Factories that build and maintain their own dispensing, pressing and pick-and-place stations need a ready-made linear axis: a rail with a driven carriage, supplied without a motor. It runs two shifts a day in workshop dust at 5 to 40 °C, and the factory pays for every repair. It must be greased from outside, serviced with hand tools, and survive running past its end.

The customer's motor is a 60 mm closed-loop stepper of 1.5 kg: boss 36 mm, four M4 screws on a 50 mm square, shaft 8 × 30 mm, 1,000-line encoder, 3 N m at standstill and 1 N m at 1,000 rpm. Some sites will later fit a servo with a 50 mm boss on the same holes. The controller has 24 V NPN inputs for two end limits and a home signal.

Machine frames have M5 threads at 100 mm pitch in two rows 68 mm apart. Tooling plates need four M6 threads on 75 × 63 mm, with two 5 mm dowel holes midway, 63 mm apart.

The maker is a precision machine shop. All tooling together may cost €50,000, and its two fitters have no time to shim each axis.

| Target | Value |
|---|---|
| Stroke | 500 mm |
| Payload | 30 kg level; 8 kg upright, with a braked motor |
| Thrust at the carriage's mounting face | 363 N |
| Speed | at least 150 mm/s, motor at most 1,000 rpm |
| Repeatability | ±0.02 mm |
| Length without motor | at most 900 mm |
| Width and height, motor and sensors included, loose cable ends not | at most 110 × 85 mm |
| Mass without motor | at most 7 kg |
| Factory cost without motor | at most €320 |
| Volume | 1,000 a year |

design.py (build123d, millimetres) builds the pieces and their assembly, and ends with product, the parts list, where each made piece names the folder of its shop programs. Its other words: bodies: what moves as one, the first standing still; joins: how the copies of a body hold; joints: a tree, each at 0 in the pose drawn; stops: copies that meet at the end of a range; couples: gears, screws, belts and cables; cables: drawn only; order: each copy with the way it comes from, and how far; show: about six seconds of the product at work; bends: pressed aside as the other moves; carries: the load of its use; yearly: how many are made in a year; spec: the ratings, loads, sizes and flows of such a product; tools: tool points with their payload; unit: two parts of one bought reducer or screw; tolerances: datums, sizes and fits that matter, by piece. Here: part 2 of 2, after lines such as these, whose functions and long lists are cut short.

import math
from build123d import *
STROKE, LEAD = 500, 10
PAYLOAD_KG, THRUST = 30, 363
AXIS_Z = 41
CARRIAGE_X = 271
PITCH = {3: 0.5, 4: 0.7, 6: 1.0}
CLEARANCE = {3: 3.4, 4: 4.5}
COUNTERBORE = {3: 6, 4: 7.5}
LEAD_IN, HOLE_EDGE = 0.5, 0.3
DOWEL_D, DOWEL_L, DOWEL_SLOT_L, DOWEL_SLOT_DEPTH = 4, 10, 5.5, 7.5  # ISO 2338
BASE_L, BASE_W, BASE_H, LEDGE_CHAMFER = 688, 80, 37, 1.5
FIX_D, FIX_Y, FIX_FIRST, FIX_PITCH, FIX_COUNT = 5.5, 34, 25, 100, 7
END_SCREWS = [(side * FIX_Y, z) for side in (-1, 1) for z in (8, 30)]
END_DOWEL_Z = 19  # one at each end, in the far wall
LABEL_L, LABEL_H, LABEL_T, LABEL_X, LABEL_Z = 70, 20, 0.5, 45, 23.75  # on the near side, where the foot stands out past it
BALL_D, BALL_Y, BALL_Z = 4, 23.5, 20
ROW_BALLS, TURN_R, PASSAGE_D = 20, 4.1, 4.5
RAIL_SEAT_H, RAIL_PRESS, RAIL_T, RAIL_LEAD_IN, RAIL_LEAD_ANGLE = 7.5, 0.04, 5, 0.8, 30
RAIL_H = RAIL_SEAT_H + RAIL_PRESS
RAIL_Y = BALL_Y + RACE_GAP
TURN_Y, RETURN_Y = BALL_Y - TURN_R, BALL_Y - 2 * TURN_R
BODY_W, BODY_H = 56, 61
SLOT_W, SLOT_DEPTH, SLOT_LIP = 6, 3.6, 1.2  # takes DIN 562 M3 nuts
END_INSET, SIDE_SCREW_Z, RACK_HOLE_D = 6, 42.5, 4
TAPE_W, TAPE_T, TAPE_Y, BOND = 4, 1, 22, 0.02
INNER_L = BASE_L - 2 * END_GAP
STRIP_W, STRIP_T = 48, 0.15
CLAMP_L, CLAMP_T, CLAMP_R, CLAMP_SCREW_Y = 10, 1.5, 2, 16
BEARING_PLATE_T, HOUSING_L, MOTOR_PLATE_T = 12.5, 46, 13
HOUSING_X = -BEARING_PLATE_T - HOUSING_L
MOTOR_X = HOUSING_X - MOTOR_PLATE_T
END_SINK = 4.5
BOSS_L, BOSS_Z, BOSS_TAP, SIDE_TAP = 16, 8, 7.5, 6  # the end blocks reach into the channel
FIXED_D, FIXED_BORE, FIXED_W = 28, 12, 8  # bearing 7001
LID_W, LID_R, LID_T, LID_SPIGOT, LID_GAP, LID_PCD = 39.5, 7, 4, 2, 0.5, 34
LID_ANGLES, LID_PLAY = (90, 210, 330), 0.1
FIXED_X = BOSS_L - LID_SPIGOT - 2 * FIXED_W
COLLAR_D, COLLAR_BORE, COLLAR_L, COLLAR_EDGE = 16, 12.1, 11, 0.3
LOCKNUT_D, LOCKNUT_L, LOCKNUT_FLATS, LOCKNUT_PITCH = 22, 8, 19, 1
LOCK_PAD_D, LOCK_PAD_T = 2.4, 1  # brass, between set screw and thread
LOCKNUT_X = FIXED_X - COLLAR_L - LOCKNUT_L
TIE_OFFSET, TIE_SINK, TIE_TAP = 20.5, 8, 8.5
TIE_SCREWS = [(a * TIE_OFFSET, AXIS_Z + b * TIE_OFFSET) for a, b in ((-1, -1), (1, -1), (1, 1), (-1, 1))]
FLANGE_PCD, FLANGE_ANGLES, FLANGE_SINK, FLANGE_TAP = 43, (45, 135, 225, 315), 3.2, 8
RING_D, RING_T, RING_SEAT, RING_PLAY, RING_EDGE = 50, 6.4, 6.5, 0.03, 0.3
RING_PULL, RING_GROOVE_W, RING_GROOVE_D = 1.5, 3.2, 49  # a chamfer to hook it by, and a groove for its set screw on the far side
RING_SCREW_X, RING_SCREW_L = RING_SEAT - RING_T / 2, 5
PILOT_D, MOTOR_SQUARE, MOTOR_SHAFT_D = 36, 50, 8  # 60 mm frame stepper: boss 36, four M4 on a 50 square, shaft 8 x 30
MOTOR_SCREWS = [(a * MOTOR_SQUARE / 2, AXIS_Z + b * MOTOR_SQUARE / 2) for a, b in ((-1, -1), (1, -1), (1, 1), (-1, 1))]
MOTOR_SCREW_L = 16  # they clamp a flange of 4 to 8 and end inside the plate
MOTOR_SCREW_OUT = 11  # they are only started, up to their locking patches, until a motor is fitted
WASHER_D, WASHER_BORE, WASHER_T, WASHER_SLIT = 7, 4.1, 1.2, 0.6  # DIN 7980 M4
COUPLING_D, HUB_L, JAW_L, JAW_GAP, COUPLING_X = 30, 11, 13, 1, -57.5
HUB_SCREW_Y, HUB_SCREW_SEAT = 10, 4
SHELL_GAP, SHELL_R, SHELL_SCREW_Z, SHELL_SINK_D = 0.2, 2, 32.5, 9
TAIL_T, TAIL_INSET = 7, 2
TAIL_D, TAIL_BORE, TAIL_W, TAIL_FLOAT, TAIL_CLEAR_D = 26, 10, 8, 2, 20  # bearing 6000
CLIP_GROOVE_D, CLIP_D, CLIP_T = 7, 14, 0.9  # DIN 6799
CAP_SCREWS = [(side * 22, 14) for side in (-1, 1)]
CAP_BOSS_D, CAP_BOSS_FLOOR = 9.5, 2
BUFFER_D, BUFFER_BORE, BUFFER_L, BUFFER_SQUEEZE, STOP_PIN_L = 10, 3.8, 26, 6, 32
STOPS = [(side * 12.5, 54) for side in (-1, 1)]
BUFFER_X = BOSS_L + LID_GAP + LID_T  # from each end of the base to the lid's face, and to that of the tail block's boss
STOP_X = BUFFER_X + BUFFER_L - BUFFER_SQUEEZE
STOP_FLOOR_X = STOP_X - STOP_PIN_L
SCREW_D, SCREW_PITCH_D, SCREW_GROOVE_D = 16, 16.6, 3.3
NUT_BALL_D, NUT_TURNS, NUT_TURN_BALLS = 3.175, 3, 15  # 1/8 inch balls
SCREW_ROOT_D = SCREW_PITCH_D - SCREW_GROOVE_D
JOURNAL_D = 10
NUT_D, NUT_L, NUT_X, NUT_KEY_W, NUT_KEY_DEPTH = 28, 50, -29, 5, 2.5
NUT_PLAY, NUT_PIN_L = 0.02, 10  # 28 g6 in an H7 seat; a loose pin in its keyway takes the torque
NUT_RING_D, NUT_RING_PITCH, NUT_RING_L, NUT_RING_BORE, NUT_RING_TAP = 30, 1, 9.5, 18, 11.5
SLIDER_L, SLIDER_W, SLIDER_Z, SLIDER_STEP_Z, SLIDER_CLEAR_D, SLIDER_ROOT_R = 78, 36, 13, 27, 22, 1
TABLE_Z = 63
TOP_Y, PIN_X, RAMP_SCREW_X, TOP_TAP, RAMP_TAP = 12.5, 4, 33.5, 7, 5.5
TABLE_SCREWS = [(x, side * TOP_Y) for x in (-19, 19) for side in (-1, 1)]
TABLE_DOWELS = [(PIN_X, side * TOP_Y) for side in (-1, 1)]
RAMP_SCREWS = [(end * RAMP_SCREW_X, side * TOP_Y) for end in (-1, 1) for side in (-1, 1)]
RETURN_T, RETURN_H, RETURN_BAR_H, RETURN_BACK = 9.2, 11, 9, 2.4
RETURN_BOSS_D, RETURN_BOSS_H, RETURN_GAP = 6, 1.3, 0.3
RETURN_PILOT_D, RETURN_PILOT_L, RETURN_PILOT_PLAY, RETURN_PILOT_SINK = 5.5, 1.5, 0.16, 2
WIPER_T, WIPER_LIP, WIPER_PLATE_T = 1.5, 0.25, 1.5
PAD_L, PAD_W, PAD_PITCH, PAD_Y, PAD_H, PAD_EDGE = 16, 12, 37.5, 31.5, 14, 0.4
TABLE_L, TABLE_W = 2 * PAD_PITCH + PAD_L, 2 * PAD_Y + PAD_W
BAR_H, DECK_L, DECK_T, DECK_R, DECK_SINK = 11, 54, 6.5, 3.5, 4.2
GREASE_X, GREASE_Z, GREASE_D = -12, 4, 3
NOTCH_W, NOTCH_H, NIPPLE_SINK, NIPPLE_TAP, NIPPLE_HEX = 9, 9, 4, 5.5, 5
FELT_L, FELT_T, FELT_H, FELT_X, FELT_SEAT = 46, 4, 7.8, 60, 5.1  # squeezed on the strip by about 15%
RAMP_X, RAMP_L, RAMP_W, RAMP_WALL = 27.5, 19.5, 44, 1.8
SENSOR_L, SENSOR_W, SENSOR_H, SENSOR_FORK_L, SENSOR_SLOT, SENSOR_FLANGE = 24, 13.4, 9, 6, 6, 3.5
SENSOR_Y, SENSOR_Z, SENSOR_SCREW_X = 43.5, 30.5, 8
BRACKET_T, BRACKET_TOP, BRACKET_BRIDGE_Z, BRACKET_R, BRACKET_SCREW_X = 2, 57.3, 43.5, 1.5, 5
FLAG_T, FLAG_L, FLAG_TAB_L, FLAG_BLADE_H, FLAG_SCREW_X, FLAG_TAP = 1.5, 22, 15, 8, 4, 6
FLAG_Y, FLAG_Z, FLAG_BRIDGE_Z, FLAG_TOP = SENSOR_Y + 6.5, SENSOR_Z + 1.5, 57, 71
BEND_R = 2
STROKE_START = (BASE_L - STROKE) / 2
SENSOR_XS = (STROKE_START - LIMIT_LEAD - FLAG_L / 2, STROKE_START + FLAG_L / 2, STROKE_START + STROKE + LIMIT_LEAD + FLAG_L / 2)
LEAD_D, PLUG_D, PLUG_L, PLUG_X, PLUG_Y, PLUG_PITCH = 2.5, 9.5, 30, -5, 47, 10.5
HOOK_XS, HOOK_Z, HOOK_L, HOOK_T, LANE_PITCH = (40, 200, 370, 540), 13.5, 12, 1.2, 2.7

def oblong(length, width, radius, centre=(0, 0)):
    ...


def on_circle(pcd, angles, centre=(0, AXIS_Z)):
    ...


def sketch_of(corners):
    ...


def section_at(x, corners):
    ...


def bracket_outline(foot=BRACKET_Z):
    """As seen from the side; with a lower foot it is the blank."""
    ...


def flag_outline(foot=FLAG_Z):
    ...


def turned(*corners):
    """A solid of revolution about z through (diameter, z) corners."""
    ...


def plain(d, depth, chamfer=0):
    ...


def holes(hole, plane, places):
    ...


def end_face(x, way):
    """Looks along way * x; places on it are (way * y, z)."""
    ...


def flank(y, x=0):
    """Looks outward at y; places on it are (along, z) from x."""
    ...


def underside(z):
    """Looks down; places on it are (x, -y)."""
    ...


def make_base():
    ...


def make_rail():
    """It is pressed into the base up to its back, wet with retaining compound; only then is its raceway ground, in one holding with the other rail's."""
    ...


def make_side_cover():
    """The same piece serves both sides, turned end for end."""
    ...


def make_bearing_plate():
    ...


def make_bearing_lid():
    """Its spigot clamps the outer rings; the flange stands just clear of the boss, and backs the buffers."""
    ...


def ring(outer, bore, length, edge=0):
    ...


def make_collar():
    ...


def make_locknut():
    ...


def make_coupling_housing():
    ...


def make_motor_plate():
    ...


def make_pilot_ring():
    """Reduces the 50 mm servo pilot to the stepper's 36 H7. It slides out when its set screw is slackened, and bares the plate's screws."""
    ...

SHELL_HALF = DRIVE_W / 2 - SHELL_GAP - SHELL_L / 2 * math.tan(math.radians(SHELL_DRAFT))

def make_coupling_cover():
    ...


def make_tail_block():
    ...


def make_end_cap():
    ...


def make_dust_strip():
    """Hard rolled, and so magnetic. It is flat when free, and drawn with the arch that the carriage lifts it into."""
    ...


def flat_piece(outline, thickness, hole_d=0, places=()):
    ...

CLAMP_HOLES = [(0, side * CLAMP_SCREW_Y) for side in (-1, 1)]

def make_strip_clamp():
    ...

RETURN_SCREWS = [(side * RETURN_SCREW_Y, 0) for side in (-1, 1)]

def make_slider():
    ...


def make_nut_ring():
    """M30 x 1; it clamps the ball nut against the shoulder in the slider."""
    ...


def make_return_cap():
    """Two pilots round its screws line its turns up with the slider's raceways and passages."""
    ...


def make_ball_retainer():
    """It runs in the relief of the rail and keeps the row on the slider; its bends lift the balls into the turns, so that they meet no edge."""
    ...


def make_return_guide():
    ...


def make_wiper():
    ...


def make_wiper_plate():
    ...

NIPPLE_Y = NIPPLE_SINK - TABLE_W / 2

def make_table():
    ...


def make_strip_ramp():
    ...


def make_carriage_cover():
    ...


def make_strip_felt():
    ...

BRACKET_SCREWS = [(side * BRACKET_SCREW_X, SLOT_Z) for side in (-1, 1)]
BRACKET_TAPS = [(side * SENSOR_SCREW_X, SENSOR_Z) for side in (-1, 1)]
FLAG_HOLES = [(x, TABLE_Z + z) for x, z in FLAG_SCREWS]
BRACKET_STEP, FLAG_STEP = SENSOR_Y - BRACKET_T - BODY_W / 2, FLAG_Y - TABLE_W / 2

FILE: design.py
def cranked(outline, thickness, bridge, step):
    """A sheet with that outline and two square bends: what lies below the bridge stands out by the step."""
    low, high, outer = min(c[1] for c in outline), max(c[1] for c in outline), BEND_R + thickness
    side_view = [(high, 0), (high, thickness), (bridge + thickness, thickness, BEND_R), (bridge + thickness, step + thickness, outer),
                 (low, step + thickness), (low, step), (bridge, step, BEND_R), (bridge, 0, outer)]
    with BuildPart() as piece:
        extrude(section_at(0, side_view), SENSOR_L, both=True)
        extrude(sketch_of(outline), step + thickness, mode=Mode.INTERSECT)
    return piece.part


def make_sensor_bracket():
    """Two open slots take the screws that clamp it anywhere along the side cover."""
    with BuildPart() as bracket:
        add(cranked(bracket_outline(), BRACKET_T, BRACKET_BRIDGE_Z, BRACKET_STEP))
        holes(plain(3, BRACKET_T), Plane.XY.offset(BRACKET_STEP + BRACKET_T), BRACKET_TAPS)
    return bracket.part


def make_sensor_flag():
    with BuildPart() as flag:
        add(cranked(flag_outline(), FLAG_T, FLAG_BRIDGE_Z, FLAG_STEP))
        holes(plain(CLEARANCE[3], FLAG_T), Plane.XY.offset(FLAG_T), FLAG_HOLES)
    return flag.part


# ---- Bought parts

SCREW_START = COUPLING_X + HUB_L + JAW_L
THREAD_START, THREAD_END = LOCKNUT_X - 1, LOCKNUT_X + LOCKNUT_L + 2
SHOULDER_X, TAIL_X = FIXED_X + 2 * FIXED_W, BASE_L + TAIL_T - TAIL_W
CLIP_X, GROOVE_X = TAIL_X + TAIL_W, SHOULDER_X + LEAD / 2


def ball_track():
    """One turn of the right-handed groove."""
    radius = SCREW_PITCH_D / 2
    with BuildPart() as track:
        with BuildSketch(Plane.XZ), Locations((radius, 0)):
            Circle(SCREW_GROOVE_D / 2)
        sweep(path=Edge.make_helix(LEAD, LEAD, radius), is_frenet=True)
    return track.part


def make_ball_screw():
    groove_end, end = CLIP_X + CLIP_T + 0.05, CLIP_X + 3.5
    with BuildPart() as screw:
        add(turned((0, SCREW_START), (JOURNAL_D - 1, SCREW_START), (JOURNAL_D, SCREW_START + LEAD_IN), (JOURNAL_D, THREAD_START),
                   (FIXED_BORE - 1, THREAD_START), (FIXED_BORE, THREAD_START + LEAD_IN), (FIXED_BORE, SHOULDER_X), (SCREW_D, SHOULDER_X),
                   (SCREW_D, TAIL_X - 3), (SCREW_ROOT_D, TAIL_X - 3), (SCREW_ROOT_D, TAIL_X), (TAIL_BORE, TAIL_X), (TAIL_BORE, CLIP_X),
                   (CLIP_GROOVE_D, CLIP_X), (CLIP_GROOVE_D, groove_end), (TAIL_BORE, groove_end), (TAIL_BORE, end - LEAD_IN), (TAIL_BORE - 1, end), (0, end)))
        with Locations(*[(0, 0, GROOVE_X + LEAD * i) for i in range(int((TAIL_X - SHOULDER_X) / LEAD) - 1)]):
            add(ball_track(), mode=Mode.SUBTRACT)
    return screw.part


def make_ball_nut():
    first = (GROOVE_X - CARRIAGE_X - NUT_X) % LEAD
    turns = [i / NUT_TURN_BALLS for i in range(1, NUT_TURNS * NUT_TURN_BALLS + 1)]
    with BuildPart() as nut:
        add(ring(NUT_D - NUT_PLAY, SCREW_D + 0.2, NUT_L, LEAD_IN))
        holes(plain(2, NUT_D / 2), flank(NUT_D / 2), [(0, GREASE_X - NUT_X)])
        with Locations(*[Rot(0, 0, 360 * turn) * Pos(SCREW_PITCH_D / 2, 0, first + LEAD * turn) * Rot(0, 90, 0) for turn in turns]):
            Sphere(NUT_BALL_D / 2)
        with Locations((0, 0, GREASE_X - NUT_X - 2)):
            add(ring(NUT_D, NUT_D - 2, 4), mode=Mode.SUBTRACT)
        with BuildSketch(flank(NUT_D / 2 - NUT_KEY_DEPTH)), Locations((0, PIN_X - NUT_X)):
            SlotOverall(12, NUT_KEY_W, rotation=90)
        extrude(amount=NUT_KEY_DEPTH, mode=Mode.SUBTRACT)
    return nut.part


def make_bearing_rings(bore, outer, width):
    split_d = bore + 5.1
    return ring(split_d, bore, width), ring(outer, split_d + 0.6, width, 0.3)


def make_coupling_hub(bore):
    """A clamping hub with two jaws, one on each side of the spider's legs."""
    with BuildPart() as hub:
        add(ring(COUPLING_D, bore, HUB_L))
        with BuildSketch(Plane.XY.offset(HUB_L)):
            Circle(COUPLING_D / 2)
            Circle(JOURNAL_D / 2 + 3, mode=Mode.SUBTRACT)
            reach = COUPLING_D * math.tan(math.radians(22.5))
            Polygon((0, 0), (COUPLING_D, -reach), (COUPLING_D, reach), align=None, mode=Mode.INTERSECT)
            mirror(about=Plane.YZ)
        extrude(amount=JAW_L - JAW_GAP)
        Box(1, COUPLING_D, HUB_L, align=(Align.CENTER, Align.MIN, Align.MIN), mode=Mode.SUBTRACT)
        seat, place = end_face(HUB_SCREW_SEAT, 1), [(HUB_SCREW_Y, HUB_L / 2)]
        holes(plain(COUNTERBORE[3], COUPLING_D), seat.offset(COUPLING_D), place)
        holes(plain(CLEARANCE[3], HUB_SCREW_SEAT) + plain(3, COUPLING_D), seat, place)
    return hub.part


def make_coupling_spider():
    with BuildPart() as spider:
        with BuildSketch():
            Circle(JOURNAL_D / 2 + 3)
            reach = COUPLING_D * math.tan(math.radians(22.5))
            with PolarLocations(0, 4, 45):
                Polygon((0, 0), (COUPLING_D, -reach), (COUPLING_D, reach), align=None)
            Circle(COUPLING_D / 2 - 0.3, mode=Mode.INTERSECT)
            Circle(JOURNAL_D / 2, mode=Mode.SUBTRACT)
        extrude(amount=JAW_L)
    return spider.part


def make_screw(size, length, head):
    """ISO 4762 "cap", ISO 7380 "button", ISO 10642 "sunk" or ISO 4026 "set"."""
    tip = [(0, -length), (0.77 * size, -length), (size, 0.12 * size - length)]
    cap_d = {3: 5.5, 4: 7}[size]
    crown, key = {
        "cap": ([(size, 0), (cap_d, 0), (cap_d, 0.9 * size), (0.9 * cap_d, size), (0, size)], size / 2 + 1),
        "button": ([(size, 0), (1.9 * size, 0), (1.9 * size, 0.25), (1.73 * size, 0.22 * size), (1.3 * size, 0.44 * size), (0.85 * size, 0.55 * size), (0, 0.55 * size)], size / 2 + 0.5),
        "sunk": ([(size, -0.62 * size), (2.24 * size, 0), (0, 0)], size / 2 + 0.5),
        "set": ([(size, 0), (0, 0)], size / 2)}[head]
    with BuildPart() as screw:
        add(turned(*tip, *crown))
        with BuildSketch(Plane.XY.offset(crown[-1][1])):
            RegularPolygon(key / 2, 6, major_radius=False)
        extrude(amount=-(0.55 if head == "cap" else 0.39) * size, mode=Mode.SUBTRACT)
    return screw.part


def make_dowel(d=DOWEL_D, length=DOWEL_L):
    with BuildPart() as dowel:
        Cylinder(d / 2, length, align=(Align.CENTER, Align.CENTER, Align.MIN))
        chamfer(dowel.edges().filter_by(GeomType.CIRCLE), d / 10)
    return dowel.part


def make_spring_washer():
    with BuildPart() as washer:
        add(ring(WASHER_D, WASHER_BORE, WASHER_T))
        Box(WASHER_SLIT, WASHER_D, WASHER_T, align=(Align.CENTER, Align.MAX, Align.MIN), mode=Mode.SUBTRACT)
    return washer.part


def make_lock_pad():
    with BuildPart() as pad:
        Cylinder(LOCK_PAD_D / 2, LOCK_PAD_T, align=(Align.CENTER, Align.CENTER, Align.MIN))
    return pad.part


def make_ball():
    with BuildPart() as ball:
        Sphere(BALL_D / 2)
    return ball.part


def make_clip():
    with BuildPart() as clip:
        with BuildSketch():
            Circle(CLIP_D / 2)
            Circle(CLIP_GROOVE_D / 2, mode=Mode.SUBTRACT)
            Rectangle(CLIP_D, 0.85 * CLIP_GROOVE_D, align=(Align.MIN, Align.CENTER), mode=Mode.SUBTRACT)
        extrude(amount=CLIP_T)
    return clip.part


def make_buffer():
    """Its bore grips the stop pin, which also keeps it from buckling."""
    return ring(BUFFER_D, BUFFER_BORE, BUFFER_L)


def make_grease_nipple():
    with BuildPart() as nipple:
        with BuildSketch():
            RegularPolygon(NIPPLE_HEX / 2, 6, major_radius=False)
        extrude(amount=2)
        add(turned((0, -4), (4, -4), (4, 0), (4.8, 0), (4.8, 2), (4, NIPPLE_SINK), (0, NIPPLE_SINK)))
        holes(plain(1.5, 8, 0.8), Plane.XY.offset(NIPPLE_SINK), [(0, 0)])
    return nipple.part


def make_magnetic_tape():
    with BuildPart() as tape:
        Box(INNER_L, TAPE_W, TAPE_T, align=(Align.CENTER, Align.CENTER, Align.MAX))
    return tape.part


def make_slot_nut():
    return flat_piece(oblong(5.5, 5.5, 0), 1.8, 3, [(0, 0)])


def make_sensor():
    """A fork on a flange; the slot opens upward."""
    with BuildPart() as sensor:
        add(flat_piece(oblong(SENSOR_L, SENSOR_H - 2, 2), SENSOR_FLANGE, 3.2, [(x, 0) for x, _ in BRACKET_TAPS]))
        Box(SENSOR_FORK_L, SENSOR_H, SENSOR_W, align=(Align.CENTER, Align.CENTER, Align.MIN))
        with Locations((0, SENSOR_H / 2, SENSOR_W / 2)):
            Box(SENSOR_FORK_L, 2 * SENSOR_SLOT, SENSOR_SLOT, mode=Mode.SUBTRACT)
    return sensor.part


def make_cable_clip():
    """Open at the top, with a bead that keeps the three leads in."""
    gap, back, top = HOOK_T + LEAD_D, 2 * HOOK_T + LEAD_D, 4 * LANE_PITCH
    section = [(0, -HOOK_T), (back, -HOOK_T, 1), (back, top + 1), (gap, top + 1), (gap - 0.6, top - 0.5), (gap, top - 2), (gap, 0), (HOOK_T, 0), (HOOK_T, top + 3), (0, top + 3)]
    with BuildPart() as clip:
        extrude(section_at(0, section), HOOK_L / 2, both=True)
    return clip.part


def make_warning_label():
    """It stays on the base, whatever is taken off the drive end."""
    return flat_piece(oblong(LABEL_L, LABEL_H, 2), LABEL_T)


def make_plug():
    with BuildPart() as plug:
        add(turned((0, 0), (5, 0), (7, 8), (PLUG_D, 10), (PLUG_D, PLUG_L - 6), (8, PLUG_L - 6), (8, PLUG_L), (6, PLUG_L), (6, PLUG_L - 5), (0, PLUG_L - 5)))
        with Locations((0, 3, PLUG_L - 2.5)):
            Box(1, 1.2, 5)
    return plug.part


# ---- Places

def places(plane, points):
    return [plane.location * Location(point) for point in points]


def on_axis(x, way=1):
    return end_face(x, way).location * Location((0, AXIS_Z))


def ball_places():
    """Both loops: the loaded row, the return row, and two balls in each turn."""
    row = [SLIDER_L * (i / (ROW_BALLS - 1) - 0.5) for i in range(ROW_BALLS)]
    straight = [(x, side * y) for side in (-1, 1) for y in (BALL_Y, RETURN_Y) for x in row]
    turns = [(end * (SLIDER_L / 2 + dx), side * TURN_Y + dy) for end in (-1, 1) for side in (-1, 1) for dx, dy in on_circle(2 * TURN_R, (-30, 30), (0, 0))]
    return [Location((CARRIAGE_X + x, y, BALL_Z)) for x, y in straight + turns]


if __name__ == "__main__":
    carriage, tail = Location((CARRIAGE_X, 0, 0)), Location((BASE_L, 0, 0))
    both_ways = [Location((0, 0, 0), (0, 0, turn)) for turn in (180, 0)]
    sides = [Location((BASE_L / 2, 0, 0)) * way for way in both_ways]
    slider_ends = [carriage * way * Location((SLIDER_L / 2, 0, BALL_Z)) for way in both_ways]
    table_top = carriage * Location((0, 0, TABLE_Z))
    table_ends = [table_top * way for way in both_ways]
    across = Plane.YZ.location
    clamps = [Location((x, 0, BODY_H + STRIP_T)) for x in (END_INSET, BASE_L - END_INSET)]
    brackets = [flank(BODY_W / 2, x).location for x in SENSOR_XS]
    screw_hub = on_axis(COUPLING_X + 2 * HUB_L + JAW_L, -1) * Location((0, 0, 0), (0, 0, 90))
    hub_screw = end_face(HUB_SCREW_SEAT, 1).location * Location((HUB_SCREW_Y, HUB_L / 2))
    lock = Location((LOCKNUT_X + LOCKNUT_L / 2, 0, AXIS_Z + FIXED_BORE / 2))
    plate_z, sensor_z = RETURN_T + RETURN_BOSS_H, BRACKET_STEP + BRACKET_T
    base_ends = [end_face(0, 1), end_face(BASE_L, -1)]

    rail, side_cover, tape, strip_clamp = make_rail(), make_side_cover(), make_magnetic_tape(), make_strip_clamp()
    return_cap, return_guide, wiper, wiper_plate = make_return_cap(), make_return_guide(), make_wiper(), make_wiper_plate()
    ramp, felt, bracket, sensor, plug = make_strip_ramp(), make_strip_felt(), make_sensor_bracket(), make_sensor(), make_plug()
    ball, dowel, buffer, slot_nut, cable_clip = make_ball(), make_dowel(), make_buffer(), make_slot_nut(), make_cable_clip()
    retainer, stop_pin, washer = make_ball_retainer(), make_dowel(DOWEL_D, STOP_PIN_L), make_spring_washer()
    fixed_inner, fixed_outer = make_bearing_rings(FIXED_BORE, FIXED_D, FIXED_W)
    tail_inner, tail_outer = make_bearing_rings(TAIL_BORE, TAIL_D, TAIL_W)
    cap_3x6, cap_3x10, cap_4x8, cap_4x20, cap_4x45 = (make_screw(*size, "cap") for size in ((3, 6), (3, 10), (4, 8), (4, 20), (4, 45)))
    button_3x5, button_3x6, button_3x8, button_3x20 = (make_screw(3, length, "button") for length in (5, 6, 8, 20))
    motor_screw, sunk_4x10, set_3x4, set_4x4 = make_screw(4, MOTOR_SCREW_L, "cap"), make_screw(4, 10, "sunk"), make_screw(3, 4, "set"), make_screw(4, 4, "set")

    assembly = Compound(children=[
        Location() * make_base(),  # Base-1
        *[side * Location((0, RAIL_Y, BALL_Z), (90, 0, 0)) * rail for side in sides],  # Rail
        *[side * side_cover for side in sides],  # Side cover
        *[side * Location((0, TAPE_Y, BODY_H)) * tape for side in sides],  # Magnetic tape
        *[place * dowel for x in (0, BASE_L) for place in places(end_face(x - DOWEL_L / 2, 1), [(FIX_Y, END_DOWEL_Z)])],  # End dowel
        Location() * make_bearing_plate(),  # Bearing plate-1
        *[place * cap_4x20 for face in (end_face(END_SINK - BEARING_PLATE_T, -1), end_face(BASE_L + TAIL_T, 1)) for place in places(face, END_SCREWS)],  # End screw
        *[on_axis(FIXED_X + i * FIXED_W) * fixed_outer for i in range(2)],  # Fixed bearing outer ring
        *[on_axis(FIXED_X + i * FIXED_W) * fixed_inner for i in range(2)],  # Fixed bearing inner ring
        Location((BOSS_L + LID_GAP, 0, 0)) * make_bearing_lid(),  # Bearing lid-1
        *[place * cap_3x10 for place in places(end_face(BUFFER_X, 1), on_circle(LID_PCD, LID_ANGLES))],  # Lid screw
        *[place * stop_pin for face in base_ends for place in places(face.offset(STOP_FLOOR_X), STOPS)],  # Stop pin
        *[place * buffer for face in base_ends for place in places(face.offset(BUFFER_X), STOPS)],  # Buffer
        on_axis(0) * make_ball_screw(),  # Ball screw-1
        on_axis(FIXED_X - COLLAR_L) * make_collar(),  # Collar-1
        on_axis(LOCKNUT_X) * make_locknut(),  # Locknut-1
        lock * make_lock_pad(),  # Lock pad-1
        lock * Location((0, 0, LOCK_PAD_T + 4)) * set_3x4,  # Locknut set screw-1
        screw_hub * make_coupling_hub(JOURNAL_D),  # Coupling screw hub-1
        on_axis(COUPLING_X + HUB_L) * make_coupling_spider(),  # Coupling spider-1
        on_axis(COUPLING_X) * make_coupling_hub(MOTOR_SHAFT_D),  # Coupling motor hub-1
        *[hub * hub_screw * cap_3x10 for hub in (screw_hub, on_axis(COUPLING_X))],  # Hub screw
        Location((HOUSING_X, 0, 0)) * make_coupling_housing(),  # Coupling housing-1
        *[place * cap_4x45 for place in places(end_face(HOUSING_X + TIE_SINK, -1), TIE_SCREWS)],  # Housing screw
        Location((MOTOR_X, 0, 0)) * make_motor_plate(),  # Motor plate-1
        *[place * cap_3x10 for place in places(end_face(MOTOR_X + RING_SEAT + FLANGE_SINK, -1), on_circle(FLANGE_PCD, FLANGE_ANGLES))],  # Motor plate screw
        on_axis(MOTOR_X + RING_SEAT - RING_T) * make_pilot_ring(),  # Pilot ring-1
        flank(RING_GROOVE_D / 2 + RING_SCREW_L, MOTOR_X + RING_SCREW_X).location * Location((0, AXIS_Z)) * make_screw(3, RING_SCREW_L, "set"),  # Pilot ring set screw-1
        *[place * motor_screw for place in places(end_face(MOTOR_X - MOTOR_SCREW_OUT, -1), MOTOR_SCREWS)],  # Motor screw
        *[place * washer for place in places(end_face(MOTOR_X, -1), MOTOR_SCREWS)],  # Spring washer
        Location((HOUSING_X + HOUSING_L / 2, 0, 0)) * make_coupling_cover(),  # Coupling cover-1
        *[flank(side * SHELL_HALF, HOUSING_X + HOUSING_L / 2).location * Location((0, SHELL_SCREW_Z)) * sunk_4x10 for side in (-1, 1)],  # Coupling cover screw
        tail * make_tail_block(),  # Tail block-1
        on_axis(TAIL_X) * tail_outer,  # Tail bearing outer ring-1
        on_axis(TAIL_X) * tail_inner,  # Tail bearing inner ring-1
        on_axis(CLIP_X) * make_clip(),  # Tail clip-1
        tail * make_end_cap(),  # End cap-1
        *[place * button_3x8 for place in places(end_face(BASE_L + TAIL_T + CAP_BOSS_FLOOR, 1), CAP_SCREWS)],  # End cap screw
        *[flank(side * BODY_W / 2, x).location * Location((0, SIDE_SCREW_Z)) * button_3x8 for side in (-1, 1) for x in (END_INSET, BASE_L - END_INSET)],  # Side cover screw
        Location((CARRIAGE_X, 0, BODY_H)) * make_dust_strip(),  # Dust strip-1
        *[clamp * strip_clamp for clamp in clamps],  # Strip clamp
        *[clamp * Location((*hole, CLAMP_T)) * button_3x8 for clamp in clamps for hole in CLAMP_HOLES],  # Clamp screw
        carriage * make_slider(),  # Slider-1
        on_axis(CARRIAGE_X + NUT_X) * make_ball_nut(),  # Ball nut-1
        on_axis(CARRIAGE_X + NUT_X - NUT_RING_L) * make_nut_ring(),  # Nut ring-1
        carriage * Location((PIN_X, 0, AXIS_Z + NUT_D / 2 - NUT_KEY_DEPTH)) * make_dowel(NUT_KEY_W, NUT_PIN_L),  # Nut pin-1
        *[carriage * place * set_4x4 for place in places(underside(SLIDER_Z), [(GREASE_X, side * TOP_Y) for side in (-1, 1)])],  # Grease plug
        *[place * ball for place in ball_places()],  # Ball
        *[carriage * way * Location((0, TURN_Y, BALL_Z)) * retainer for way in both_ways],  # Ball retainer
        *[end * Location((0, side * TURN_Y, 0)) * return_guide for end in slider_ends for side in (-1, 1)],  # Return guide
        *[end * return_cap for end in slider_ends],  # Return cap
        *[end * across * Location((0, 0, RETURN_T)) * wiper for end in slider_ends],  # Wiper
        *[end * across * Location((0, 0, plate_z)) * wiper_plate for end in slider_ends],  # Wiper plate
        *[end * across * Location((*hole, plate_z + WIPER_PLATE_T)) * button_3x20 for end in slider_ends for hole in RETURN_SCREWS],  # Return screw
        *[table_top * Location((*hole, -DOWEL_L / 2)) * dowel for hole in TABLE_DOWELS],  # Table dowel
        table_top * make_table(),  # Table-1
        *[table_top * Location((*hole, DECK_T - DECK_SINK)) * cap_4x8 for hole in TABLE_SCREWS],  # Table screw
        table_top * flank(NIPPLE_Y, GREASE_X).location * Location((0, GREASE_Z)) * make_grease_nipple(),  # Grease nipple-1
        *[end * ramp for end in table_ends],  # Strip ramp
        *[table_top * Location((*hole, RAMP_WALL)) * cap_3x6 for hole in RAMP_SCREWS],  # Ramp screw
        table_top * make_carriage_cover(),  # Carriage cover-1
        *[end * Location((FELT_X, 0, FELT_SEAT - FELT_H / 2)) * across * felt for end in table_ends],  # Strip felt
        carriage * flank(TABLE_W / 2).location * make_sensor_flag(),  # Sensor flag-1
        *[carriage * place * button_3x6 for place in places(flank(TABLE_W / 2 + FLAG_T), FLAG_HOLES)],  # Flag screw
        *[place * Location((*hole, -SLOT_LIP - 1.8)) * slot_nut for place in brackets for hole in BRACKET_SCREWS],  # Slot nut
        *[place * bracket for place in brackets],  # Sensor bracket
        *[place * Location((*hole, BRACKET_T)) * button_3x5 for place in brackets for hole in BRACKET_SCREWS],  # Bracket screw
        *[place * Location((0, SENSOR_Z, sensor_z)) * sensor for place in brackets],  # Sensor
        *[place * Location((*hole, sensor_z + SENSOR_FLANGE)) * button_3x6 for place in brackets for hole in BRACKET_TAPS],  # Sensor screw
        *[end_face(PLUG_X, -1).location * Location((-PLUG_Y - i * PLUG_PITCH, PLUG_D / 2)) * plug for i in range(3)],  # Sensor plug
        *[Location((x, BASE_W / 2, HOOK_Z)) * cable_clip for x in HOOK_XS],  # Cable clip
        flank(-BASE_W / 2, LABEL_X).location * Location((0, LABEL_Z)) * make_warning_label(),  # Warning label-1
    ])


def made(folder, material, finish, **more):
    return {"folder": folder, "material": material, "finish": finish, **more}


def copies(name, first, last=None):
    """Copies 1 to first, or first to last."""
    return [f"{name}-{i}" for i in (range(first, last + 1) if last else range(1, first + 1))]


def thread(male, d, pitch, start, end):
    return {"threads": [{"male": male, "d": d, "pitch": pitch, "from": start, "to": end}]}


def put(names, way, travel):
    return {"put": [names] if isinstance(names, str) else names, "from": way, "travel": travel}


def seat(x, d, position):
    return {"at": [x, 0, AXIS_Z], "d": d, "size": "H7", "position": position, "ra": 0.8}


def drawing(*features):
    return {"general": "ISO 2768-mK", "features": list(features)}


def sensor_lead(i):
    """From the fork down the side of the base, through the clips, to its plug."""
    x, y, z = SENSOR_XS[i] - SENSOR_FORK_L / 2, SENSOR_Y + SENSOR_W - 2, SENSOR_Z - SENSOR_H / 2 + 2
    lane = [BASE_W / 2 + HOOK_T + LEAD_D / 2, HOOK_Z + LANE_PITCH * (2.5 - i)]
    along = [x - 28, *[clip + end * HOOK_L / 2 for clip in reversed(HOOK_XS) if clip < x for end in (1, -1)]]
    points = [[x, y, z], *[[at, *lane] for at in along], [PLUG_X, PLUG_Y + i * PLUG_PITCH, PLUG_D / 2]]
    return {"d": LEAD_D, "finish": "black rubber", "through": [["frame", point, HEAD] for point in points]}


ANODISED, PALE = "#d8dcec aluminium", "#e0e8da plastic"
UP, DOWN, NEAR, FAR, HEAD, TAIL = [0, 0, 1], [0, 0, -1], [0, -1, 0], [0, 1, 0], [-1, 0, 0], [1, 0, 0]
BALL_SCREW = "ball screw 1610 C7, 16 x 10, ends machined, with flangeless nut, lightly preloaded by oversize balls, no axial play"
FIXED_BEARING = "angular contact ball bearing 7001, 12 x 28 x 8, sealed, of a matched back-to-back pair"
COUPLING = "jaw coupling 30 x 35, clamping hubs 8 and 10, 7 N m"
OVERTRAVEL = STROKE_START - SLIDER_L / 2 - STOP_X  # from each end of the stroke to the stop pins; the buffers take the last of it
LOW, HIGH = STROKE_START - OVERTRAVEL - CARRIAGE_X, STROKE_START + STROKE + OVERTRAVEL - CARRIAGE_X
ROWS = 4 * ROW_BALLS


def turn_balls(n):
    """The two balls of each turn at one end of the slider: those toward the row, then those toward the return passage."""
    return [f"Ball-{ROWS + 4 * n - i}" for i in (3, 0, 2, 1)]


def wiper_steps(n, way):
    return [put(f"Wiper-{n}", way, 15), put(f"Wiper plate-{n}", way, 15), put(copies("Return screw", 2 * n - 1, 2 * n), way, 25)]

def fill_loops():
    """The slider is filled on the bench, standing on its first cap; every ball drops into a way that holds it."""
    out = [0, 0, TABLE_Z]
    steps = [{"put": ["Return cap-1"]}, put(copies("Ball retainer", 2), TAIL, 15)]
    steps += [{"put": [name], "path": [[RETURN_T, 0, 0], out]} for name in (*turn_balls(1), *copies("Return guide", 2))]
    steps += [{"put": ["Slider-1"], "path": [[RETURN_PILOT_SINK, 0, 0], out]}, *wiper_steps(1, HEAD)]
    for i in range(ROW_BALLS):
        rise = SLIDER_L * (1 - i / (ROW_BALLS - 1))
        steps += [{"put": [f"Ball-{first + i}"], "path": [[rise + 0.5, 0, 0], [1.7, -side * 0.5, 0], out]} for first, side in ((1, -1), (2 * ROW_BALLS + 1, 1))]
        steps += [put([f"Ball-{first + i}" for first in (ROW_BALLS + 1, 3 * ROW_BALLS + 1)], TAIL, rise + 15)]
    steps += [{"put": copies("Return guide", 3, 4), "path": [[BALL_D / 2 + 0.1, 0, 0], out]}]
    steps += [{"put": [name], "path": [[0.6, -side * TURN_R / 2 * (k < 2), 0], [0, -side * TURN_R, 0], [15, 0, 0]]} for k, (name, side) in enumerate(zip(turn_balls(2), (-1, 1, -1, 1)))]
    return [*steps, put("Return cap-2", TAIL, 20), *wiper_steps(2, TAIL)]


product = {
    "name": "LG8 ball screw linear axis, 500 mm stroke",
    "yearly": 1000,
    "pieces": {
        "Base": made("base", "aluminium 6063-T6", ANODISED),
        "Rail": made("rail", "bearing steel 100Cr6", "steel"),
        "Side cover": made("side_cover", "aluminium 6063-T6", ANODISED),
        "Bearing plate": made("bearing_plate", "aluminium 6061-T6", ANODISED),
        "Bearing lid": made("bearing_lid", "steel C45", "blackened steel"),
        "Collar": made("collar", "steel C45", "blackened steel"),
        "Locknut": made("locknut", "steel C45", "blackened steel", **thread(False, FIXED_BORE, LOCKNUT_PITCH, [0, 0, 0], [0, 0, LOCKNUT_L])),
        "Coupling housing": made("coupling_housing", "aluminium 6063-T6", ANODISED),
        "Motor plate": made("motor_plate", "aluminium 6061-T6", ANODISED),
        "Pilot ring": made("pilot_ring", "aluminium 6061-T6", "aluminium"),
        "Coupling cover": made("coupling_cover", "ABS", PALE),
        "Tail block": made("tail_block", "aluminium 6061-T6", ANODISED),
        "End cap": made("end_cap", "ABS", PALE),
        "Dust strip": made("dust_strip", "stainless spring steel 301", "#cbbfb6 stainless steel", flexible=True),
        "Strip clamp": made("strip_clamp", "stainless steel 304", "stainless steel"),
        "Slider": made("slider", "case-hardening steel 16MnCr5", "steel", **thread(False, NUT_RING_D, NUT_RING_PITCH, [-SLIDER_L / 2, 0, AXIS_Z], [NUT_RING_TAP - SLIDER_L / 2, 0, AXIS_Z])),
        "Nut ring": made("nut_ring", "steel C45", "blackened steel", **thread(True, NUT_RING_D, NUT_RING_PITCH, [0, 0, 0], [0, 0, NUT_RING_L])),
        "Return cap": made("return_cap", "acetal (POM)", "black plastic"),
        "Return guide": made("return_guide", "acetal (POM)", "black plastic"),
        "Ball retainer": made("ball_retainer", "stainless spring steel 301", "stainless steel"),
        "Wiper": made("wiper", "rubber NBR", "black rubber"),
        "Wiper plate": made("wiper_plate", "stainless steel 304", "stainless steel"),
        "Table": made("table", "aluminium 6061-T6", "nickel"),
        "Strip ramp": made("strip_ramp", "acetal (POM)", "white plastic"),
        "Carriage cover": made("carriage_cover", "ABS", PALE),
        "Strip felt": made("strip_felt", "felt", "black felt"),
        "Sensor flag": made("sensor_flag", "stainless steel 304", "stainless steel"),
        "Sensor bracket": made("sensor_bracket", "stainless steel 304", "stainless steel"),
        "Ball screw": {"bought": BALL_SCREW, "material": "steel", "finish": "steel", "grams": 980, **thread(True, FIXED_BORE, LOCKNUT_PITCH, [0, 0, THREAD_START], [0, 0, THREAD_END])},
        "Ball nut": {"bought": BALL_SCREW, "material": "steel", "finish": "steel", "grams": 150},
        "Fixed bearing outer ring": {"bought": FIXED_BEARING, "material": "steel", "finish": "steel", "grams": 14},
        "Fixed bearing inner ring": {"bought": FIXED_BEARING, "material": "steel", "finish": "steel", "grams": 7},
        "Tail bearing outer ring": {"bought": "BEARING 6000"},
        "Tail bearing inner ring": {"bought": "BEARING 6000"},
        "Tail clip": {"bought": "DIN6799 7"},
        "Coupling screw hub": {"bought": COUPLING, "material": "aluminium", "finish": "aluminium", "grams": 22, **thread(False, 3, PITCH[3], [-0.5, HUB_SCREW_Y, HUB_L / 2], [-10, HUB_SCREW_Y, HUB_L / 2])},
        "Coupling motor hub": {"bought": COUPLING, "material": "aluminium", "finish": "aluminium", "grams": 23, **thread(False, 3, PITCH[3], [-0.5, HUB_SCREW_Y, HUB_L / 2], [-10, HUB_SCREW_Y, HUB_L / 2])},
        "Coupling spider": {"bought": COUPLING, "material": "TPU", "finish": "red plastic", "grams": 5},
        "Hub screw": {"bought": "ISO4762 M3x10"},
        "Ball": {"bought": "BALL 4"},
        "Buffer": {"bought": f"polyurethane spring sleeve {BUFFER_D} x {BUFFER_BORE} x {BUFFER_L}, 90 Shore A", "material": "TPU", "finish": "black rubber", "grams": 2},
        "Spring washer": {"bought": "spring lock washer DIN 7980 M4", "material": "stainless steel", "finish": "stainless steel", "grams": 0.2},
        "Magnetic tape": {"bought": "self-adhesive magnetic tape 4 x 1", "material": "bonded ferrite", "finish": "black plastic", "grams": 10},
        "Grease nipple": {"bought": "flush grease nipple M4, 5 across flats", "material": "brass", "finish": "brass", "grams": 0.9, **thread(True, 4, PITCH[4], [0, 0, 0], [0, 0, -4])},
        "Sensor": {"bought": "slotted photo sensor NPN 5-24 V 15 mA, limit or home switch, with lead", "material": "PBT", "finish": "black plastic", "grams": 3},
        "Sensor plug": {"bought": "M8 plug, 3 poles, keyed, moulded on the lead", "material": "TPU", "finish": "black plastic", "grams": 5},
        "Cable clip": {"bought": "self-adhesive cable clip for three leads of 2.5", "material": "PA6", "finish": "black plastic", "grams": 0.5},
        "Warning label": {"bought": "self-adhesive aluminium label 70 x 20 x 0.5, printed: upright axis, prop the carriage before loosening motor, coupling or end block", "material": "aluminium", "finish": "#f2c200 aluminium", "grams": 1.6},
        "Lock pad": {"bought": "brass thread protector 2.4 x 1 for an M3 set screw", "material": "brass", "finish": "brass", "grams": 0.04},
        "Slot nut": {"bought": "square nut DIN 562 M3", "material": "steel", "finish": "zinc steel", "grams": 0.3, **thread(False, 3, PITCH[3], [0, 0, 0], [0, 0, 1.8])},
        "End dowel": {"bought": "ISO2338 4x10"},
        "Table dowel": {"bought": "ISO2338 4x10"},
        "Stop pin": {"bought": f"ISO2338 {DOWEL_D}x{STOP_PIN_L}"},
        "Nut pin": {"bought": f"ISO2338 {NUT_KEY_W}x{NUT_PIN_L}"},
        "End screw": {"bought": "ISO4762 M4x20", "finish": "blackened steel"},
        "Motor screw": {"bought": f"ISO4762 M4x{MOTOR_SCREW_L}", "finish": "stainless steel"},
        "Housing screw": {"bought": "ISO4762 M4x45"},
        "Table screw": {"bought": "ISO4762 M4x8"},
        "Lid screw": {"bought": "ISO4762 M3x10"},
        "Motor plate screw": {"bought": "ISO4762 M3x10"},
        "Ramp screw": {"bought": "ISO4762 M3x6"},
        "Coupling cover screw": {"bought": "ISO10642 M4x10", "finish": "stainless steel"},
        "End cap screw": {"bought": "ISO7380 M3x8", "finish": "stainless steel"},
        "Side cover screw": {"bought": "ISO7380 M3x8", "finish": "stainless steel"},
        "Clamp screw": {"bought": "ISO7380 M3x8", "finish": "stainless steel"},
        "Return screw": {"bought": "ISO7380 M3x20"},
        "Flag screw": {"bought": "ISO7380 M3x6"},
        "Bracket screw": {"bought": "ISO7380 M3x5"},
        "Sensor screw": {"bought": "ISO7380 M3x6"},
        "Locknut set screw": {"bought": "ISO4026 M3x4"},
        "Pilot ring set screw": {"bought": f"ISO4026 M3x{RING_SCREW_L}"},
        "Grease plug": {"bought": "ISO4026 M4x4"},
    },
    "bodies": {
        "frame": ["Base-1"],
        "screw": ["Ball screw-1", *copies("Fixed bearing inner ring", 2), "Tail bearing inner ring-1", "Tail clip-1", "Collar-1", "Locknut-1", "Lock pad-1", "Locknut set screw-1",
                  "Coupling screw hub-1", "Coupling spider-1", "Coupling motor hub-1", *copies("Hub screw", 2)],
        "carriage": ["Slider-1", "Ball nut-1", "Nut ring-1", "Nut pin-1", *copies("Grease plug", 2), *copies("Ball", ROWS + 8), *copies("Ball retainer", 2), *copies("Return guide", 4),
                     *copies("Return cap", 2), *copies("Wiper", 2), *copies("Wiper plate", 2), *copies("Return screw", 4), *copies("Table dowel", 2), "Table-1",
                     *copies("Table screw", 4), "Grease nipple-1", *copies("Strip ramp", 2), *copies("Ramp screw", 4), "Carriage cover-1", *copies("Strip felt", 2),
                     "Sensor flag-1", *copies("Flag screw", 2)],
    },
    # Dowels and stop pins (m6), the nut's pin (h8) and the tail journal (k5) are drawn at nominal size
    # Screws that bear on metal or acetal, the nut ring and the grease plugs also get thread lock, which isn't listed
    "joins": [
        *[[rail, "Base-1", "glue"] for rail in copies("Rail", 2)],  # the tight seat locates them; the compound keeps them from creeping
        *[[f"Magnetic tape-{i}", f"Side cover-{i}", "glue"] for i in (1, 2)],
        *[[pin, "Base-1", "press"] for pin in copies("End dowel", 2)],
        *[[pin, block, "press"] for n, block in ((1, "Bearing plate-1"), (3, "Tail block-1")) for pin in copies("Stop pin", n, n + 1)],
        *[[sleeve, pin, "press"] for sleeve, pin in zip(copies("Buffer", 4), copies("Stop pin", 4))],
        *[[pin, "Slider-1", "press"] for pin in copies("Table dowel", 2)],
        ["Tail bearing inner ring-1", "Ball screw-1", "press"],
        ["Coupling screw hub-1", "Ball screw-1", "clamp"],
        ["Tail clip-1", "Ball screw-1", "snap"],
        ["Carriage cover-1", "Table-1", "snap"],
        *[[felt, "Carriage cover-1", "glue"] for felt in copies("Strip felt", 2)],
        *[[clip, "Base-1", "glue"] for clip in copies("Cable clip", len(HOOK_XS))],
        ["Warning label-1", "Base-1", "glue"],
    ],
    "joints": [
        {"name": "travel", "type": "slide", "on": "frame", "moves": "carriage", "at": [CARRIAGE_X, 0, BALL_Z], "axis": TAIL, "range": [LOW, HIGH]},
        {"name": "screw", "type": "hinge", "on": "frame", "moves": "screw", "at": [FIXED_X + FIXED_W, 0, AXIS_Z], "axis": TAIL},
    ],
    "stops": [{"joint": "travel", "at": LOW, "between": ["Slider-1", "Stop pin-1"]}, {"joint": "travel", "at": HIGH, "between": ["Slider-1", "Stop pin-3"]}],
    "couples": [{"follows": "screw", "drive": "travel", "ratio": -360 / LEAD, "between": ["Ball screw-1", "Ball nut-1"], "unit": True}],
    "bends": [["Dust strip-1", other] for other in (*copies("Strip ramp", 2), *copies("Strip felt", 2))] + [[sleeve, "Slider-1"] for sleeve in copies("Buffer", 4)],
    # Horizontal payload. The screw can be driven backwards, so the 8 kg of a vertical axis need a motor with a brake.
    "tools": [{"on": "Table-1", "at": [CARRIAGE_X, 0, TABLE_Z + PAD_H], "payload_kg": PAYLOAD_KG}],
    "carries": [{"on": ["Table-1"], "newtons": 10 * PAYLOAD_KG}],
    # The axis is sold bare: motor, encoder, driver, supply and stop circuit are the customer's.
    # Sensor rail: 24 V, 45 mA, from the customer's controller through the three M8 plugs (+24 V, 0 V, NPN output).
    # Sensor-1, limit at the drive end: lead 1. Sensor-2, home: lead 2. Sensor-3, limit at the tail: lead 3.
    "cables": [sensor_lead(i) for i in range(3)],
    "order": [
        {"put": ["Base-1"]},
        *[{"put": [rail], "path": [[0, way * (RAIL_T + 1), 0], [0, 0, BASE_H]]} for rail, way in zip(copies("Rail", 2), (1, -1))],
        # Here the base goes to the grinder with its rails, and is washed and gauged over balls.
        put("End dowel-1", HEAD, 15),
        put("End dowel-2", TAIL, 15),
        # The balls are chosen in steps of 0.002 for a light preload between the gauged raceways; here all are nominal
        {"group": "slider", "steps": [
            *fill_loops(), put(copies("Grease plug", 2), DOWN, 15), put(copies("Table dowel", 2), UP, 15),
            put(["Ball screw-1", "Ball nut-1"], HEAD, 500), put("Nut pin-1", UP, 20), put("Nut ring-1", HEAD, 300)]},
        put("@slider", HEAD, BASE_L + 20),
        {"group": "fixed end", "steps": [
            {"put": ["Bearing plate-1"]},
            *[put([f"Fixed bearing outer ring-{i}", f"Fixed bearing inner ring-{i}"], TAIL, 30) for i in (1, 2)],
            put("Bearing lid-1", TAIL, 15), put(copies("Lid screw", 3), TAIL, 20), put(copies("Stop pin", 2), TAIL, 20), put(copies("Buffer", 2), TAIL, 30)]},
        put("@fixed end", HEAD, 80),
        put("Collar-1", HEAD, 45),
        put("Locknut-1", HEAD, 30),
        put("Lock pad-1", UP, 15),
        put("Locknut set screw-1", UP, 15),
        # Each end block is screwed tight with the carriage run up to it, which lines its bearing up with the guide.
        put(copies("End screw", 4), HEAD, 30),
        {"group": "tail end", "steps": [{"put": ["Tail block-1"]}, put(copies("Stop pin", 3, 4), HEAD, 20), put(copies("Buffer", 3, 4), HEAD, 30)]},
        put("@tail end", TAIL, 60),
        put(["Tail bearing outer ring-1", "Tail bearing inner ring-1"], TAIL, 20),
        put("Tail clip-1", NEAR, 20),
        put(copies("End screw", 5, 8), TAIL, 30),
        {"group": "coupling", "steps": [
            {"put": ["Coupling screw hub-1", "Coupling spider-1", "Coupling motor hub-1"]}, put("Hub screw-1", UP, 20), put("Hub screw-2", FAR, 20)]},
        put("@coupling", HEAD, 25),
        put("Coupling housing-1", HEAD, 60),
        put(copies("Housing screw", 4), HEAD, 60),
        put("Motor plate-1", HEAD, 20),
        put(copies("Motor plate screw", 4), HEAD, 25),
        put("Pilot ring-1", HEAD, 15),
        put("Pilot ring set screw-1", FAR, 15),
        {"group": "near side", "steps": [{"put": ["Side cover-1"]}, put("Magnetic tape-1", UP, 10)]},
        {"group": "far side", "steps": [{"put": ["Side cover-2"]}, put("Magnetic tape-2", UP, 10), put(copies("Slot nut", 6), TAIL, BASE_L)]},
        put("@near side", UP, 40),
        put("@far side", UP, 40),
        put(copies("Side cover screw", 2), NEAR, 20),
        put(copies("Side cover screw", 3, 4), FAR, 20),
        put("Table-1", UP, 20),
        put(copies("Table screw", 4), UP, 20),
        put("Grease nipple-1", NEAR, 15),
        put(copies("Strip ramp", 2), UP, 20),
        put(copies("Ramp screw", 4), UP, 20),
        put("Dust strip-1", UP, 25),
        put(copies("Strip clamp", 2), UP, 15),
        put(copies("Clamp screw", 4), UP, 20),
        {"group": "carriage cover", "steps": [{"put": ["Carriage cover-1"]}, put(copies("Strip felt", 2), DOWN, 15)]},
        put("@carriage cover", UP, 25),
        put("Sensor flag-1", FAR, 15),
        put(copies("Flag screw", 2), FAR, 15),
        put(copies("Sensor bracket", 3), FAR, 20),
        put(copies("Bracket screw", 6), FAR, 20),
        put(copies("Sensor", 3), FAR, 20),
        put(copies("Sensor screw", 6), FAR, 20),
        put(copies("Cable clip", len(HOOK_XS)), FAR, 15),
        put("Warning label-1", NEAR, 15),
        put(copies("Sensor plug", 3), UP, 20),  # they come on the sensors' leads
        put("End cap-1", TAIL, 25),
        put(copies("End cap screw", 2), TAIL, 20),
        put("Coupling cover-1", UP, 80),
        put("Coupling cover screw-1", NEAR, 20),
        put("Coupling cover screw-2", FAR, 20),
        put(copies("Spring washer", 4), HEAD, 10),  # they come captive on the screws
        put(copies("Motor screw", 4), HEAD, 20),
    ],
    "show": [{"move": {"travel": STROKE_START - CARRIAGE_X}, "seconds": 1.2},
             {"move": {"travel": STROKE_START + STROKE - CARRIAGE_X}, "seconds": 3.2},
             {"move": {"travel": 0}, "seconds": 2}],
    "spec": {"grams": 6000, "size": [None, None, TABLE_Z + PAD_H], "volts": 24, "mates": [["Motor plate-1", f"holes {MOTOR_SQUARE}"]],
             "loads": [{"on": "Table-1", "newtons": THRUST, "way": TAIL, "at": [CARRIAGE_X, 0, TABLE_Z + PAD_H]}]},
    # Raceways are ground to Ra 0.2 and gauged over balls. The rails' keep their width within 0.005 along the whole base, and are parallel to its
    # feet and datum side within 0.02; the slider's keep theirs within 0.003 between the crowns, and lie within 0.01 of the nut's seat.
    "tolerances": {
        "Base": drawing(*[{"at": [BASE_L / 2, side * (RAIL_Y + RAIL_T / 2), BALL_Z + way * RAIL_SEAT_H / 2], "place": 0.02} for side in (-1, 1) for way in (-1, 1)]),
        "Rail": drawing(*[{"at": [0, side * RAIL_H / 2, -RAIL_T / 2], "place": 0.005} for side in (-1, 1)]),
        "Slider": drawing(seat(NUT_X + NUT_L / 2, NUT_D, 0.02)),
        "Bearing plate": drawing(seat(FIXED_X + FIXED_W, FIXED_D, 0.03)),
        "Tail block": drawing(seat(TAIL_T - TAIL_W / 2, TAIL_D, 0.03)),
    },
}
